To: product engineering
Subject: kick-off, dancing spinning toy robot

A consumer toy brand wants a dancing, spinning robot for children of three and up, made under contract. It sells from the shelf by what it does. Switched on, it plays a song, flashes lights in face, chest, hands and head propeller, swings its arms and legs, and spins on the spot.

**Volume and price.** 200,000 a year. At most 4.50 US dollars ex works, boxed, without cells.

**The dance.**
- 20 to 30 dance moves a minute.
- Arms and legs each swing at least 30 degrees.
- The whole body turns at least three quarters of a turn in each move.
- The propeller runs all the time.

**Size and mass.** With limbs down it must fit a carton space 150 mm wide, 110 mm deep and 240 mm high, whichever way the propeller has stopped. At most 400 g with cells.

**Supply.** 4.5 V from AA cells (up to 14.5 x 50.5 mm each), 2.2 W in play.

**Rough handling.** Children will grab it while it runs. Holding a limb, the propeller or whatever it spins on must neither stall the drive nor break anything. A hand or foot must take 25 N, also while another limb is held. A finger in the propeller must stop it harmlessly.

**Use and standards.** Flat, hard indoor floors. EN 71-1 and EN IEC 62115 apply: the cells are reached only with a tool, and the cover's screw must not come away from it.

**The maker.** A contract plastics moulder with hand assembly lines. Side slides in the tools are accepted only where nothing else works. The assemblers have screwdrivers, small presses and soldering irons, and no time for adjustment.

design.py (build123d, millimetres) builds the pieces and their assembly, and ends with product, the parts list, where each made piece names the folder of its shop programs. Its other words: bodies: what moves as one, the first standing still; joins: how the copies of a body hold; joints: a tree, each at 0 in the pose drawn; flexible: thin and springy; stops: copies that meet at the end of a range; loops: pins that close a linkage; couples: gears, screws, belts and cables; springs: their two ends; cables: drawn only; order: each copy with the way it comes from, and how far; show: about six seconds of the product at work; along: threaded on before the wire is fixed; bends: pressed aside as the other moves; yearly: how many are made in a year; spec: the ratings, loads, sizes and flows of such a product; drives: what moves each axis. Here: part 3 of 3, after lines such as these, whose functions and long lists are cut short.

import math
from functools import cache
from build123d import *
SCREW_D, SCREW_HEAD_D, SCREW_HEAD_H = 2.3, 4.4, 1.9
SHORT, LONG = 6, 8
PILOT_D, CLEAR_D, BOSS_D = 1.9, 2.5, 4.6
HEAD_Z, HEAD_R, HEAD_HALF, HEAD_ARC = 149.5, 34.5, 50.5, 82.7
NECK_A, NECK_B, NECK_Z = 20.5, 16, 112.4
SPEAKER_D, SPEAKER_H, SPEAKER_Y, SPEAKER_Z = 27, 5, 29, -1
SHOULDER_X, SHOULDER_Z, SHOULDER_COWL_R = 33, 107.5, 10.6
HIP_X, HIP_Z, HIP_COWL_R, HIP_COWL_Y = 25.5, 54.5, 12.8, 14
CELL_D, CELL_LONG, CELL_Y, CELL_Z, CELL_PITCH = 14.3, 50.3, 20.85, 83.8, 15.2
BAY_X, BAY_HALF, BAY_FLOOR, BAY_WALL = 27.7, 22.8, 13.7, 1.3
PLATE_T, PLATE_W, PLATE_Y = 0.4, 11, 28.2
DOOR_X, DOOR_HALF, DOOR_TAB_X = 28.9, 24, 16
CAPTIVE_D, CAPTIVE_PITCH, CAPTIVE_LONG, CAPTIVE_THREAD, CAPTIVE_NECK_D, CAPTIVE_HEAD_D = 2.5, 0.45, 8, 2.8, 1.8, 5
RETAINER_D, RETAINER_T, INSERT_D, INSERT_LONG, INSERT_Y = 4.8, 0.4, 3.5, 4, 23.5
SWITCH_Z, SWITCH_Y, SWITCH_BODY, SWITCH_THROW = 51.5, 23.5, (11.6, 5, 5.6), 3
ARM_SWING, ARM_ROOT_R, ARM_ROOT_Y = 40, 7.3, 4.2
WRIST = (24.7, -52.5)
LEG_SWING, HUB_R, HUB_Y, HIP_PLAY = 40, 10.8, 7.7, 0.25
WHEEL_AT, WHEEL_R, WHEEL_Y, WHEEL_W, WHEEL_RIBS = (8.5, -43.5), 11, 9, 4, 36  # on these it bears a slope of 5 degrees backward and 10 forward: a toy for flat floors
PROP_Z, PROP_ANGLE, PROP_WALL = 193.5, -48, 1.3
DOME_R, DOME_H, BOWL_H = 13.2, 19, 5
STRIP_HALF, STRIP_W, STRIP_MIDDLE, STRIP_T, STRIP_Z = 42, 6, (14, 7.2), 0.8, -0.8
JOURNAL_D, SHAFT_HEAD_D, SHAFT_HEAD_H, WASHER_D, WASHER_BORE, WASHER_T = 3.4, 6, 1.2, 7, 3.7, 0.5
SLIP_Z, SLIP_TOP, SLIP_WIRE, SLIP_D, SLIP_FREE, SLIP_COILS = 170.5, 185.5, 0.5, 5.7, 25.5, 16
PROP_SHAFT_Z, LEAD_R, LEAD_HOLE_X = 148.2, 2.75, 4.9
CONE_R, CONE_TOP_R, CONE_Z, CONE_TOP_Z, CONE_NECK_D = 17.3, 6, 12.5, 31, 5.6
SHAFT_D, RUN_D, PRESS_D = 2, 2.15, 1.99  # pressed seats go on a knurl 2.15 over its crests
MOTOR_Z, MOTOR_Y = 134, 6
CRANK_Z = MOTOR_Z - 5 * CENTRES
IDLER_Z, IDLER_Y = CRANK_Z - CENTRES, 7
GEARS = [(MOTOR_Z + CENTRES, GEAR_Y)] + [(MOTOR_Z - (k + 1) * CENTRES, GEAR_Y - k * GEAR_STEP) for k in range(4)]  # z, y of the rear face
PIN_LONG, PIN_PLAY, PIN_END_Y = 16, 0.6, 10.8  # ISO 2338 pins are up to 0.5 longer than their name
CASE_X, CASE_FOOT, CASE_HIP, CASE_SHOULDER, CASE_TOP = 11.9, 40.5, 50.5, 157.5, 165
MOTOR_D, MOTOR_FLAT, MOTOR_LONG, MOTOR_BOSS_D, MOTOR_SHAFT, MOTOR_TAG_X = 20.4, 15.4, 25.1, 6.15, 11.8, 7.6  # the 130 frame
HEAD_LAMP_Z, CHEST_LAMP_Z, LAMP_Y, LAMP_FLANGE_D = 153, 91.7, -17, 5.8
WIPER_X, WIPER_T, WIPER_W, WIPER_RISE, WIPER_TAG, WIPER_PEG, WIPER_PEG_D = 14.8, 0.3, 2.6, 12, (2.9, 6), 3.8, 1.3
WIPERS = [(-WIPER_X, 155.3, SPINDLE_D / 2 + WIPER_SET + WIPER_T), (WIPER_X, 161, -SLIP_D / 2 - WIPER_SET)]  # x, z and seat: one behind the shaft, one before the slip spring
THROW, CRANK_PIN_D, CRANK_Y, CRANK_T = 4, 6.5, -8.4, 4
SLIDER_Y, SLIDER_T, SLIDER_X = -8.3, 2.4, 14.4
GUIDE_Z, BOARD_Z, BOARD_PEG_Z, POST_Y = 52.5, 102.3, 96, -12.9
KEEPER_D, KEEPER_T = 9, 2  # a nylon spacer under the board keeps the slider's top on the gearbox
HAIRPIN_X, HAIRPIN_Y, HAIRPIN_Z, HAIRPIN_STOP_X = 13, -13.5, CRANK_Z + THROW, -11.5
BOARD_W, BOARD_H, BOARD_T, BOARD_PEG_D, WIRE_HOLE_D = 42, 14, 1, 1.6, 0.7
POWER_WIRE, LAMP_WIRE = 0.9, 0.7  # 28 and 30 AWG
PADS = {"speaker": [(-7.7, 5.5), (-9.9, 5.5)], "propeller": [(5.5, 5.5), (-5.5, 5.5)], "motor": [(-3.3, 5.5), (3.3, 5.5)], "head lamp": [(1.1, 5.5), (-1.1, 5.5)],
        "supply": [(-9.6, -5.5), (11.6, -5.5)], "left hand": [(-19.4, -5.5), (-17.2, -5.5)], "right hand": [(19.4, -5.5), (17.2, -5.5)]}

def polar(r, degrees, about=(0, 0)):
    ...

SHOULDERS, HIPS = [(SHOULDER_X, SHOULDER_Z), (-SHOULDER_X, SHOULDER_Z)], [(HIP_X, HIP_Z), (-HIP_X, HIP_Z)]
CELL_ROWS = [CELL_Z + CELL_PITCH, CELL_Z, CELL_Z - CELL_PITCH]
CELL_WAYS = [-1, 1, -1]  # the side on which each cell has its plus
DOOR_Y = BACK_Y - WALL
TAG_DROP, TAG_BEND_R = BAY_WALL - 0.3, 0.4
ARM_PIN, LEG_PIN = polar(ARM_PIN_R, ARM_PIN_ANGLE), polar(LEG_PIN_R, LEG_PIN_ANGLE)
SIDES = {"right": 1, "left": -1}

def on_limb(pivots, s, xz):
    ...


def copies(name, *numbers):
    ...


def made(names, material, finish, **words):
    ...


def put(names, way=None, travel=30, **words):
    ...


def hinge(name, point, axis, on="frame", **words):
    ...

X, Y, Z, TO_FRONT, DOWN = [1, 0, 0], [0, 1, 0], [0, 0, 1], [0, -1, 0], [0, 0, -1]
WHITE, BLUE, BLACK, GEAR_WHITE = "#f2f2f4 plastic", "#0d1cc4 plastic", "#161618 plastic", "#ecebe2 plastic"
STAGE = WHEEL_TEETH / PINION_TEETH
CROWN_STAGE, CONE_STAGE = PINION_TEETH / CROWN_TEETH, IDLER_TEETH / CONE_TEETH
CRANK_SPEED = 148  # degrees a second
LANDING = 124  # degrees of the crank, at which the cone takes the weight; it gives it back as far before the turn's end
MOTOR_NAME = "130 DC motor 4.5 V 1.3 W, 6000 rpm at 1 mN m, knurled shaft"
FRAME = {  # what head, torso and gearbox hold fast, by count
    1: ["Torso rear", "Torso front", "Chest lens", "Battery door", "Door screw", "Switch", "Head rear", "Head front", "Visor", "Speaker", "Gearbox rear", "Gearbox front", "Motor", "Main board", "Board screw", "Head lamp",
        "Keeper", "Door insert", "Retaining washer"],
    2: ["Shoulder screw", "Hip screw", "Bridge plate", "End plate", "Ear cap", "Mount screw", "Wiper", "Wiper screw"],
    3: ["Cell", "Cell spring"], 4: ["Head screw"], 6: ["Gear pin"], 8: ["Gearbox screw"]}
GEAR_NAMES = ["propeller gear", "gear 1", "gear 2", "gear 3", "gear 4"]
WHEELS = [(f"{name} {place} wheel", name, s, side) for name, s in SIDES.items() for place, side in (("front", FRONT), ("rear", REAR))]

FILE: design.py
def arm_steps(name, k):
    half = f"{name.title()} arm"
    return [put(f"{half} front-1"), {"group": f"{name} hand", "steps": [put(f"Hand-{k}"), put(f"Hand lamp-{k}", Z)]}, put(f"@{name} hand", Y), put(f"{half} rear-1", Y), put(copies("Arm screw", 3 * k - 2, 3 * k - 1, 3 * k), Y)]


def leg_steps(name, k):
    half = f"{name.title()} leg"
    return [{"group": f"{name} shin", "steps": [put(f"{half} front-1"), put(f"Wheel-{2 * k - 1}", DOWN), put(f"Axle-{k}", Y, 40)]},
            put(f"{half} rear-1"), put(f"Wheel-{2 * k}", DOWN), put(f"@{name} shin", TO_FRONT, 40), put(copies("Leg screw", 3 * k - 2, 3 * k - 1, 3 * k), Y)]


def dance(turn):
    """One turn of the crank. The robot squats on its wheels while the cone idles, spins on the standing cone, and rises."""
    start, idling = 360 * turn, LANDING * STAGE * CONE_STAGE
    moves = [({"crank": start + LANDING, "clutch": (2 * turn + 1) * idling}, LANDING), ({"crank": start + 360 - LANDING}, 360 - 2 * LANDING),
             ({"crank": start + 360, "clutch": (2 * turn + 2) * idling}, LANDING)]
    return [{"move": move, "seconds": round(degrees / CRANK_SPEED, 2), "steady": True} for move, degrees in moves]


def wire(d, colour, first, points, last):
    """Through points (x, y, z) of the frame, or (x, y, z, body); first and last are its ways at the two ends."""
    spots = [Vector(p[:3]) for p in points]
    ways = [Vector(first), *((b - a).normalized() + (c - b).normalized() for a, b, c in zip(spots, spots[1:], spots[2:])), Vector(last)]
    return {"d": d, "finish": f"{colour} plastic", "through": [[(*p, "frame")[3], [round(v, 2) for v in p[:3]], [round(v, 3) for v in way.normalized()]] for p, way in zip(points, ways)]}


def from_board(name, pole, d, colour, points, last, s=1):
    """All are soldered from the board's front, last of all, and tacked with hot glue. Those for the head lie flat and rise through the neck. s mirrors the way."""
    x, z = PADS[name][pole]
    points, last = [(s * p[0], *p[1:]) for p in points], (s * last[0], *last[1:])
    if z > 0:
        return wire(d, colour, Z, [(x, POST_Y - BOARD_T - d / 2, BOARD_Z + z), (0.88 * x, -14.3, NECK_Z - 2.4), (0.65 * x, -12.3, NECK_Z + 2), *points], last)
    return wire(d, colour, TO_FRONT, [(x, POST_Y - BOARD_T, BOARD_Z + z), *points], last)


def hand_wire(name, pole):
    """Clear of the gearbox's screw, under the crossbar in a slack loop, in at the arm's root, and down either side of the screw bosses."""
    s, way = SIDES[name], 1 - 2 * pole
    lead = (WRIST[0] + way * 1.5, 0, WRIST[1] + 7.2)
    in_chest = [(23, -17, 95.5), (28, -14.5, 90), (29.5, -8.5, 87.3), (28, -2, 89), (23.8, 1.6, 96)] if way > 0 else [(21, -18, 95.3), (25.5, -15.5, 90), (27, -9.5, 87.3), (26, -2.5, 88.5), (25.3, 1.6, 94.5)]
    in_arm = [(7.5, 0.4, -3.8), (14, 0, -8), (21.5, -0.8, -15), (24.3, -1.2, -24), (26, -1, -32), (29, -1, -37), (29.8, -0.5, -42)] if way > 0 else [(7.5, -0.4, -4.5), (12.5, -0.5, -8.5), (15.5, -0.5, -15), (16.4, -1.2, -24), (18.3, -1, -34), (19.6, -0.5, -42)]
    root = [(x, 0.45 * way, z) for x, z in ((-5.5, -4.8), *(polar(4.8 - 0.25 * way, angle) for angle in (260, 285, 310)))]
    on_arm = [(SHOULDER_X + x, y, SHOULDER_Z + z, f"{name} arm") for x, y, z in (*root, *in_arm, lead)]
    return from_board(f"{name} hand", pole, LAMP_WIRE, ("yellow", "green")[pole], in_chest + on_arm, (-way, 0, 0), s)


TAG_X, TAG_Y, PIN_Y = BAY_X - 2.6, BAY_FLOOR - TAG_DROP - TAG_BEND_R - PLATE_T - POWER_WIRE / 2, SWITCH_Y - SWITCH_BODY[1] - 2
WIPER_TAGS = [(abs(x) + WIPER_TAG[0], seat - WIPER_T, z + WIPER_TAG[1]) for x, z, seat in WIPERS[::-1]]
POLES = [(0, 1), (1, -1)]  # each pole and its side
CABLES = [
    wire(POWER_WIRE, "red", X, [(-TAG_X, TAG_Y, CELL_ROWS[2]), (-19, 10.8, 65.5), (-13.5, 11, 59), (-9, 14.5, 57), (-3.5, PIN_Y, 56.5), (0, PIN_Y, SWITCH_Z + 0.7)], DOWN),
    from_board("supply", 0, POWER_WIRE, "red", [(-10, -18, 93.5), (-13.5, -18.5, 87.5), (-20, -15.5, 84.5), (-23, -4, 79), (-16, 7, 68), (-12.5, 10, 55), (-10.5, 14, 48.5), (-6, PIN_Y, 47), (-2.8, PIN_Y, SWITCH_Z - 0.7)], Z),
    from_board("supply", 1, POWER_WIRE, "black", [(11.8, -18, 93.5), (14.5, -18.3, 87.5), (20, -14.5, 84.5), (23.5, -6, 83.5), (25.5, 4, 86.5), (25.2, 10.3, 93), (TAG_X, TAG_Y, CELL_ROWS[0])], Z),
    *(from_board("motor", pole, POWER_WIRE, ("red", "black")[pole], [(7, -11.5, 121), (13, -15, 126.5), (12.5, -20.5, 132), (MOTOR_TAG_X + 0.2, -21.7, MOTOR_Z)], (-1, 0, 0), -s) for pole, s in POLES),
    *(from_board("head lamp", pole, LAMP_WIRE, ("blue", "white")[pole], [(4, -11, 121.5), (12.5, -11, 128), (13, -12.5, 142), (8.5, -14, 151.5), (1.5, -14, HEAD_LAMP_Z)], (-1, 0, 0), s) for pole, s in POLES),
    *(from_board("propeller", pole, LAMP_WIRE, ("red", "black")[pole], [(9, -10.8, 120), (16, -9, 132), (x, -8, z - 10), (x, -6, z - 1.5), (x, y, z)], Y, s) for (pole, s), (x, y, z) in zip(POLES, WIPER_TAGS)),
    *(from_board("speaker", pole, LAMP_WIRE, "white", [(-13 - pole, -8, 122 - pole), (-26 - pole, 3, 131 - pole), (-24, 17, 145 - 3 * pole), (-9, SPEAKER_Y - 3.6, HEAD_Z + SPEAKER_Z + 2 - 4 * pole)], Y) for pole in (0, 1)),
    *(hand_wire(name, pole) for name in SIDES for pole in (0, 1)),
    wire(LAMP_WIRE, "red", Z, [(*polar(r, PROP_ANGLE), z, "propeller") for r, z in ((LEAD_R, SLIP_TOP - 0.3), (LEAD_R, PROP_Z - BOWL_H + 1), (LEAD_HOLE_X, PROP_Z + STRIP_Z))], (*polar(1, PROP_ANGLE), 0.8)),
]

product = {
    "name": "Dancing spinning toy robot",
    "yearly": 200000,
    "pieces": {
        **made(["Torso rear", "Head rear", "Battery door", "Cone", *(f"{side} {limb} {half}" for side in ("Right", "Left") for limb in ("arm", "leg") for half in ("front", "rear"))], "ABS", WHITE),
        **made(["Torso front", "Head front"], "ABS", WHITE, set=True),
        **made(["Visor", "Chest lens", "Ear cap", "Hand", "Propeller top", "Propeller bottom"], "PC", BLUE),
        **made(["Gearbox rear", "Gearbox front", "Slider", "Cone disc"], "ABS", BLACK),
        **made(["Wheel"], "PP", BLACK),
        **made(["Step gear", "Crank gear", "Crank", "Cone gear"], "acetal (POM)", GEAR_WHITE),
        **made(["Clutch"], "acetal (POM)", GEAR_WHITE, flexible=True),
        **made(["Motor pinion", "Idler", "Crown gear", "Sleeve"], "PA6", GEAR_WHITE),
        **made(["Propeller shaft", "Cone shaft", "Crank shaft", "Axle"], "steel C45", "nickel"),
        **made(["Bridge plate", "End plate"], "steel DC01", "nickel", set=True),
        **made(["Cell spring", "Slip spring"], "spring steel", "nickel"),
        **made(["Hairpin spring"], "spring steel", "nickel", flexible=True),
        **made(["Wiper"], "phosphor bronze", "phosphor bronze", flexible=True),
        **made(["Main board", "Lamp strip"], "FR4", "green"),
        **{f"{name} screw": {"bought": f"TAPPING {SCREW_D}x{SHORT}"} for name in ("Shoulder", "Wiper", "Arm")},
        **{f"{name} screw": {"bought": f"TAPPING {SCREW_D}x{LONG}"} for name in ("Hip", "Head", "Gearbox", "Mount", "Board", "Propeller", "Cone", "Leg")},
        "Flange screw": {"bought": "flange-head tapping screw 2.3 x 6, flange 8", "finish": "zinc steel", "material": "steel", "grams": 0.4, "threads": [{"male": True, "d": SCREW_D, "pitch": -1, "from": [0, 0, 0], "to": [0, 0, -SHORT]}]},
        "Gear pin": {"bought": f"ISO2338 {SHAFT_D}x{PIN_LONG}"},
        "Door screw": {"bought": f"captive pan-head screw M{CAPTIVE_D} x {CAPTIVE_LONG}, neck {CAPTIVE_NECK_D}", "finish": "zinc steel", "material": "steel", "grams": 0.4,
                       "threads": [{"male": True, "d": CAPTIVE_D, "pitch": CAPTIVE_PITCH, "from": [0, 0, CAPTIVE_THREAD - CAPTIVE_LONG], "to": [0, 0, -CAPTIVE_LONG]}]},
        "Retaining washer": {"bought": f"push-on retaining washer for M{CAPTIVE_D}, nylon", "finish": GEAR_WHITE, "material": "PA6", "flexible": True},
        "Door insert": {"bought": f"INSERT M{CAPTIVE_D}x{INSERT_LONG}"},
        "Keeper": {"bought": f"nylon spacer {CLEAR_D} x {KEEPER_D} x {KEEPER_T}", "finish": GEAR_WHITE, "material": "PA6"},
        "Contact washer": {"bought": f"brass washer DIN 433, {WASHER_BORE} x {WASHER_D} x {WASHER_T}", "finish": "brass", "material": "brass C260"},
        "Cell": {"bought": "CELL AA", "grams": 23},
        "Head lamp": {"bought": "LED 5", "finish": "clear"},
        "Hand lamp": {"bought": "LED 5", "finish": "clear"},
        "Motor": {"bought": MOTOR_NAME, "finish": "zinc steel", "material": "steel", "grams": 23},
        "Motor rotor": {"bought": MOTOR_NAME, "finish": "steel", "material": "steel", "grams": 1},
        "Speaker": {"bought": "speaker 27 mm 8 ohm 0.5 W", "finish": "black plastic", "material": "ABS", "grams": 4},
        "Switch": {"bought": "slide switch SS12, 6 V 1 A", "finish": "zinc steel", "material": "steel", "grams": 0.7},
        "Switch knob": {"bought": "slide switch SS12, 6 V 1 A", "finish": "#d01818 plastic", "material": "acetal (POM)", "grams": 0.2},
    },
    "bodies": {
        "cone": ["Cone-1", "Cone disc-1", *copies("Cone screw", 1, 2)],
        "cone shaft": ["Cone gear-1", "Cone shaft-1", "Clutch-1"],
        "frame": [f"{name}-{k + 1}" for count, names in FRAME.items() for name in names for k in range(count)] + ["Flange screw-2"],
        "switch": ["Switch knob-1"],
        "motor": ["Motor rotor-1", "Motor pinion-1"],
        **{name: [f"Step gear-{k}"] for k, name in enumerate(GEAR_NAMES, 1)},
        "crank": ["Crank gear-1", "Crank shaft-1", "Crank-1"],
        "idler": ["Idler-1"],
        # The hairpin stays shut all through the dance; its legs give only when a limb is held
        "slider": ["Slider-1", "Hairpin spring-1", "Flange screw-1"],
        "propeller shaft": ["Crown gear-1", "Propeller shaft-1", "Sleeve-1"],
        "propeller": ["Slip spring-1", "Propeller bottom-1", "Propeller top-1", "Lamp strip-1", "Contact washer-1", *copies("Propeller screw", 1, 2)],
        **{f"{name} arm": [f"{name.title()} arm front-1", f"{name.title()} arm rear-1", f"Hand-{k}", f"Hand lamp-{k}", *copies("Arm screw", 3 * k - 2, 3 * k - 1, 3 * k)] for k, name in enumerate(SIDES, 1)},
        **{f"{name} leg": [f"{name.title()} leg front-1", f"{name.title()} leg rear-1", f"Axle-{k}", *copies("Leg screw", 3 * k - 2, 3 * k - 1, 3 * k)] for k, name in enumerate(SIDES, 1)},
        **{name: [f"Wheel-{k}"] for k, (name, *_) in enumerate(WHEELS, 1)},
    },
    "joins": [
        ["Visor-1", "Head front-1", "stake"], ["Chest lens-1", "Torso front-1", "stake"], ["Speaker-1", "Head rear-1", "glue"], ["Battery door-1", "Torso rear-1", "snap"],
        ["Head lamp-1", "Gearbox front-1", "glue"], ["Door insert-1", "Torso rear-1", "press"], ["Retaining washer-1", "Door screw-1", "snap"],
        ["Cell spring-1", "End plate-1", "solder"], ["Cell spring-2", "Bridge plate-1", "solder"], ["Cell spring-3", "Bridge plate-2", "solder"],
        ["Motor pinion-1", "Motor rotor-1", "press"], ["Crank gear-1", "Crank shaft-1", "press"], ["Crank-1", "Crank shaft-1", "press"],
        ["Crown gear-1", "Propeller shaft-1", "press"], ["Sleeve-1", "Propeller shaft-1", "press"], ["Lamp strip-1", "Propeller bottom-1", "glue"], ["Contact washer-1", "Lamp strip-1", "solder"],
        ["Cone gear-1", "Cone shaft-1", "press"], ["Clutch-1", "Cone shaft-1", "press"],
    ],

    "joints": [
        hinge("clutch", [0, 0, CONE_TOP_Z], Z, on="cone", moves="cone shaft", holds_by=["Clutch-1", "Cone disc-1"]),
        hinge("spin", [0, 0, CASE_FOOT], Z, on="cone shaft", moves="frame"),
        hinge("crank", [0, 0, CRANK_Z], TO_FRONT),  # it lifts the robot with its pin on the side of the hairpin's coil
        *(hinge(name, [0, y, z], Y) for name, (z, y) in zip(GEAR_NAMES, GEARS)),
        hinge("motor", [0, MOTOR_Y, MOTOR_Z], Y),
        hinge("idler", [0, 0, IDLER_Z], Y),
        hinge("propeller", [0, 0, CASE_TOP], Z, moves="propeller shaft"),
        hinge("propeller clutch", [0, 0, PROP_Z], Z, on="propeller shaft", moves="propeller", holds_by=["Contact washer-1", "Propeller shaft-1"]),
        {"name": "slider", "type": "slide", "on": "frame", "moves": "slider", "at": [0, SLIDER_Y, CRANK_Z], "axis": DOWN, "range": [0, 2 * THROW]},
        # The crank sets the limbs' swing. The torso's slots stop them OVERRUN further on.
        *(hinge(f"{name} arm", [s * SHOULDER_X, 0, SHOULDER_Z], [0, -s, 0], range=[0, ARM_SWING]) for name, s in SIDES.items()),
        *(hinge(f"{name} leg", [s * HIP_X, 0, HIP_Z], [0, -s, 0], range=[0, LEG_SWING]) for name, s in SIDES.items()),
        *(hinge(name, [s * (HIP_X + WHEEL_AT[0]), side * (WHEEL_Y + WHEEL_W / 2), HIP_Z + WHEEL_AT[1]], Y, on=f"{leg} leg") for name, leg, s, side in WHEELS),
        {"name": "switch", "type": "slide", "on": "frame", "moves": "switch", "at": [0, SWITCH_Y, SWITCH_Z], "axis": [-1, 0, 0], "range": [0, SWITCH_THROW]},
    ],
    "stops": [{"joint": "switch", "at": end, "between": ["Switch knob-1", "Switch-1"]} for end in (0, SWITCH_THROW)],
    "bends": [["Clutch-1", "Cone disc-1"]],
    "springs": [{"copy": "Slip spring-1", "from": ["propeller shaft", [0, 0, SLIP_Z]], "to": ["propeller", [0, 0, SLIP_TOP]]}],
    "loops": [
        {"between": ["slider", "crank"], "type": "slot", "along": X, "at": [0, HAIRPIN_Y, HAIRPIN_Z], "axis": Y},
        *({"between": ["slider", f"{name} {limb}"], "type": "slot", "along": X, "at": [x, SLIDER_Y - SLIDER_T / 2, z], "axis": Y}
          for limb, pivots, pin in (("arm", SHOULDERS, ARM_PIN), ("leg", HIPS, LEG_PIN)) for name, s in SIDES.items() for x, z in [on_limb(pivots, s, pin)]),
    ],
    "couples": [
        {"follows": "gear 4", "drive": "crank", "ratio": STAGE, "between": ["Step gear-5", "Crank gear-1"]},
        *({"follows": f"gear {k}", "drive": f"gear {k + 1}", "ratio": -STAGE, "between": copies("Step gear", k + 1, k + 2)} for k in (3, 2, 1)),
        {"follows": "motor", "drive": "gear 1", "ratio": -STAGE, "between": ["Motor pinion-1", "Step gear-2"]},
        {"follows": "propeller gear", "drive": "motor", "ratio": -1 / STAGE, "between": ["Step gear-1", "Motor pinion-1"]},
        {"follows": "propeller", "drive": "propeller gear", "ratio": -CROWN_STAGE, "between": ["Crown gear-1", "Step gear-1"]},
        {"follows": "idler", "drive": "crank", "ratio": STAGE, "between": ["Idler-1", "Crank gear-1"]},
        {"follows": "spin", "drive": "idler", "ratio": -CONE_STAGE, "between": ["Cone gear-1", "Idler-1"]},
    ],
    "drives": [{"joint": "crank", "by": ["Motor-1", "Motor rotor-1"], "rated": 0.14, "peak": 0.43, "speed": CRANK_SPEED}],
    # One rail: 4.5 V from three AA cells in series, through the slide switch (the only stop), a 0.75 A resettable fuse and a MOSFET against reversed cells; about 0.5 A running.
    # Propeller lamps: on the rail, by a wire to each wiper; then minus by the shaft, its head and the contact washer, and plus by the slip spring and a short lead.
    # Speaker: the song in the chip's memory, through a transistor, by two white wires. Lamps: a chip output and a resistor each; the chest's stands on the board, head and hands have a pair of wires each.
    "cables": CABLES,
    "order": [
        {"group": "face", "steps": [put("Head front-1"), put("Visor-1", Y, 40)]},
        {"group": "chest", "steps": [put("Torso front-1"), put("Chest lens-1", Y, 40)]},
        {"group": "back of head", "steps": [put("Head rear-1"), put("Speaker-1", TO_FRONT, 45)]},
        {"group": "propeller", "steps": [put("Propeller bottom-1"), put("Lamp strip-1", Z), put("Contact washer-1", Z), put("Propeller shaft-1", Z, 50), put("Slip spring-1", DOWN, 45),
                                         put("Sleeve-1", DOWN, 40), put("Crown gear-1", DOWN), put("Propeller top-1", Z), put(copies("Propeller screw", 1, 2), DOWN)]},
        {"group": "cone", "steps": [put("Cone shaft-1"), put("Clutch-1", DOWN), put("Cone-1", Z, 50), put("Cone gear-1", Z), put("Cone disc-1", DOWN), put(copies("Cone screw", 1, 2), DOWN)]},
        {"group": "motor", "steps": [put(["Motor-1", "Motor rotor-1"]), put("Motor pinion-1", Y)]},
        {"group": "crank gear", "steps": [put("Crank shaft-1"), put("Crank gear-1", Y)]},
        {"group": "gearbox", "steps": [
            put("Gearbox rear-1"), put(copies("Gear pin", *range(1, 7)), TO_FRONT), *(put(f"Step gear-{k}", TO_FRONT) for k in range(1, 6)),
            put("Idler-1", TO_FRONT), put("@crank gear", TO_FRONT), put("@cone", TO_FRONT, 40), put("@propeller", TO_FRONT, 60), put("@motor", TO_FRONT),
            put("Gearbox front-1", TO_FRONT, 40), put(copies("Gearbox screw", *range(1, 9)), TO_FRONT),
            put("Wiper-1", path=[[0, -1.1, 0], [-30, 0, 0]]), put("Wiper-2", TO_FRONT), put(copies("Wiper screw", 1, 2), TO_FRONT),
            put("Slider-1", TO_FRONT), put("Flange screw-2", TO_FRONT), put("Crank-1", TO_FRONT), put("Hairpin spring-1", TO_FRONT), put("Flange screw-1", TO_FRONT),
            put("Keeper-1", TO_FRONT), put("Main board-1", TO_FRONT), put("Board screw-1", TO_FRONT), put("Head lamp-1", TO_FRONT)]},
        *({"group": f"{name} arm", "steps": arm_steps(name, k)} for k, name in enumerate(SIDES, 1)),
        *({"group": f"{name} leg", "steps": leg_steps(name, k)} for k, name in enumerate(SIDES, 1)),
        *({"group": f"contact {k}", "steps": [put(plate), put(f"Cell spring-{k}", [way, 0, 0])]} for k, (plate, way) in enumerate(zip(("End plate-1", "Bridge plate-1", "Bridge plate-2"), CELL_WAYS), 1)),
        put("Torso rear-1"), put("Door insert-1", Y), *(put(f"@contact {k}", Y) for k in (1, 2, 3)), put("End plate-2", Y), put(["Switch-1", "Switch knob-1"], TO_FRONT, 45),
        *(put(f"@{name} {limb}", TO_FRONT, 50) for limb in ("arm", "leg") for name in SIDES),
        put("@back of head", TO_FRONT, 50), put("@gearbox", TO_FRONT, 70), put(copies("Mount screw", 1, 2), TO_FRONT), put(copies("Ear cap", 1, 2), TO_FRONT),
        put("@face", TO_FRONT, 40), put(copies("Head screw", 1, 2, 3, 4), Y, 45), put("@chest", TO_FRONT, 40), put(copies("Shoulder screw", 1, 2) + copies("Hip screw", 1, 2), Y, 50),
        *(put(f"Cell-{k}", Y) for k in (1, 2, 3)), put("Retaining washer-1", Y),
        put("Battery door-1", [0, 0.7, -1], 30, turn={"at": [0, DOOR_Y, CELL_Z + DOOR_HALF], "axis": X, "angle": 20}), put("Door screw-1", Y),
    ],
    "show": [{"move": {"switch": SWITCH_THROW}, "seconds": 0.3}, {"light": True, "seconds": 0.2}, *dance(0), *dance(1), {"move": {"switch": 0}, "seconds": 0.3}],
    "spec": {"size": [130, None, 210], "grams": 325, "volts": 4.5, "watts": 2.2,
             "work": [{"drive": "crank", "by": "motor", "out": "slider", "travel": 2 * THROW, "newtons": 10, "rated": 140}]},
}
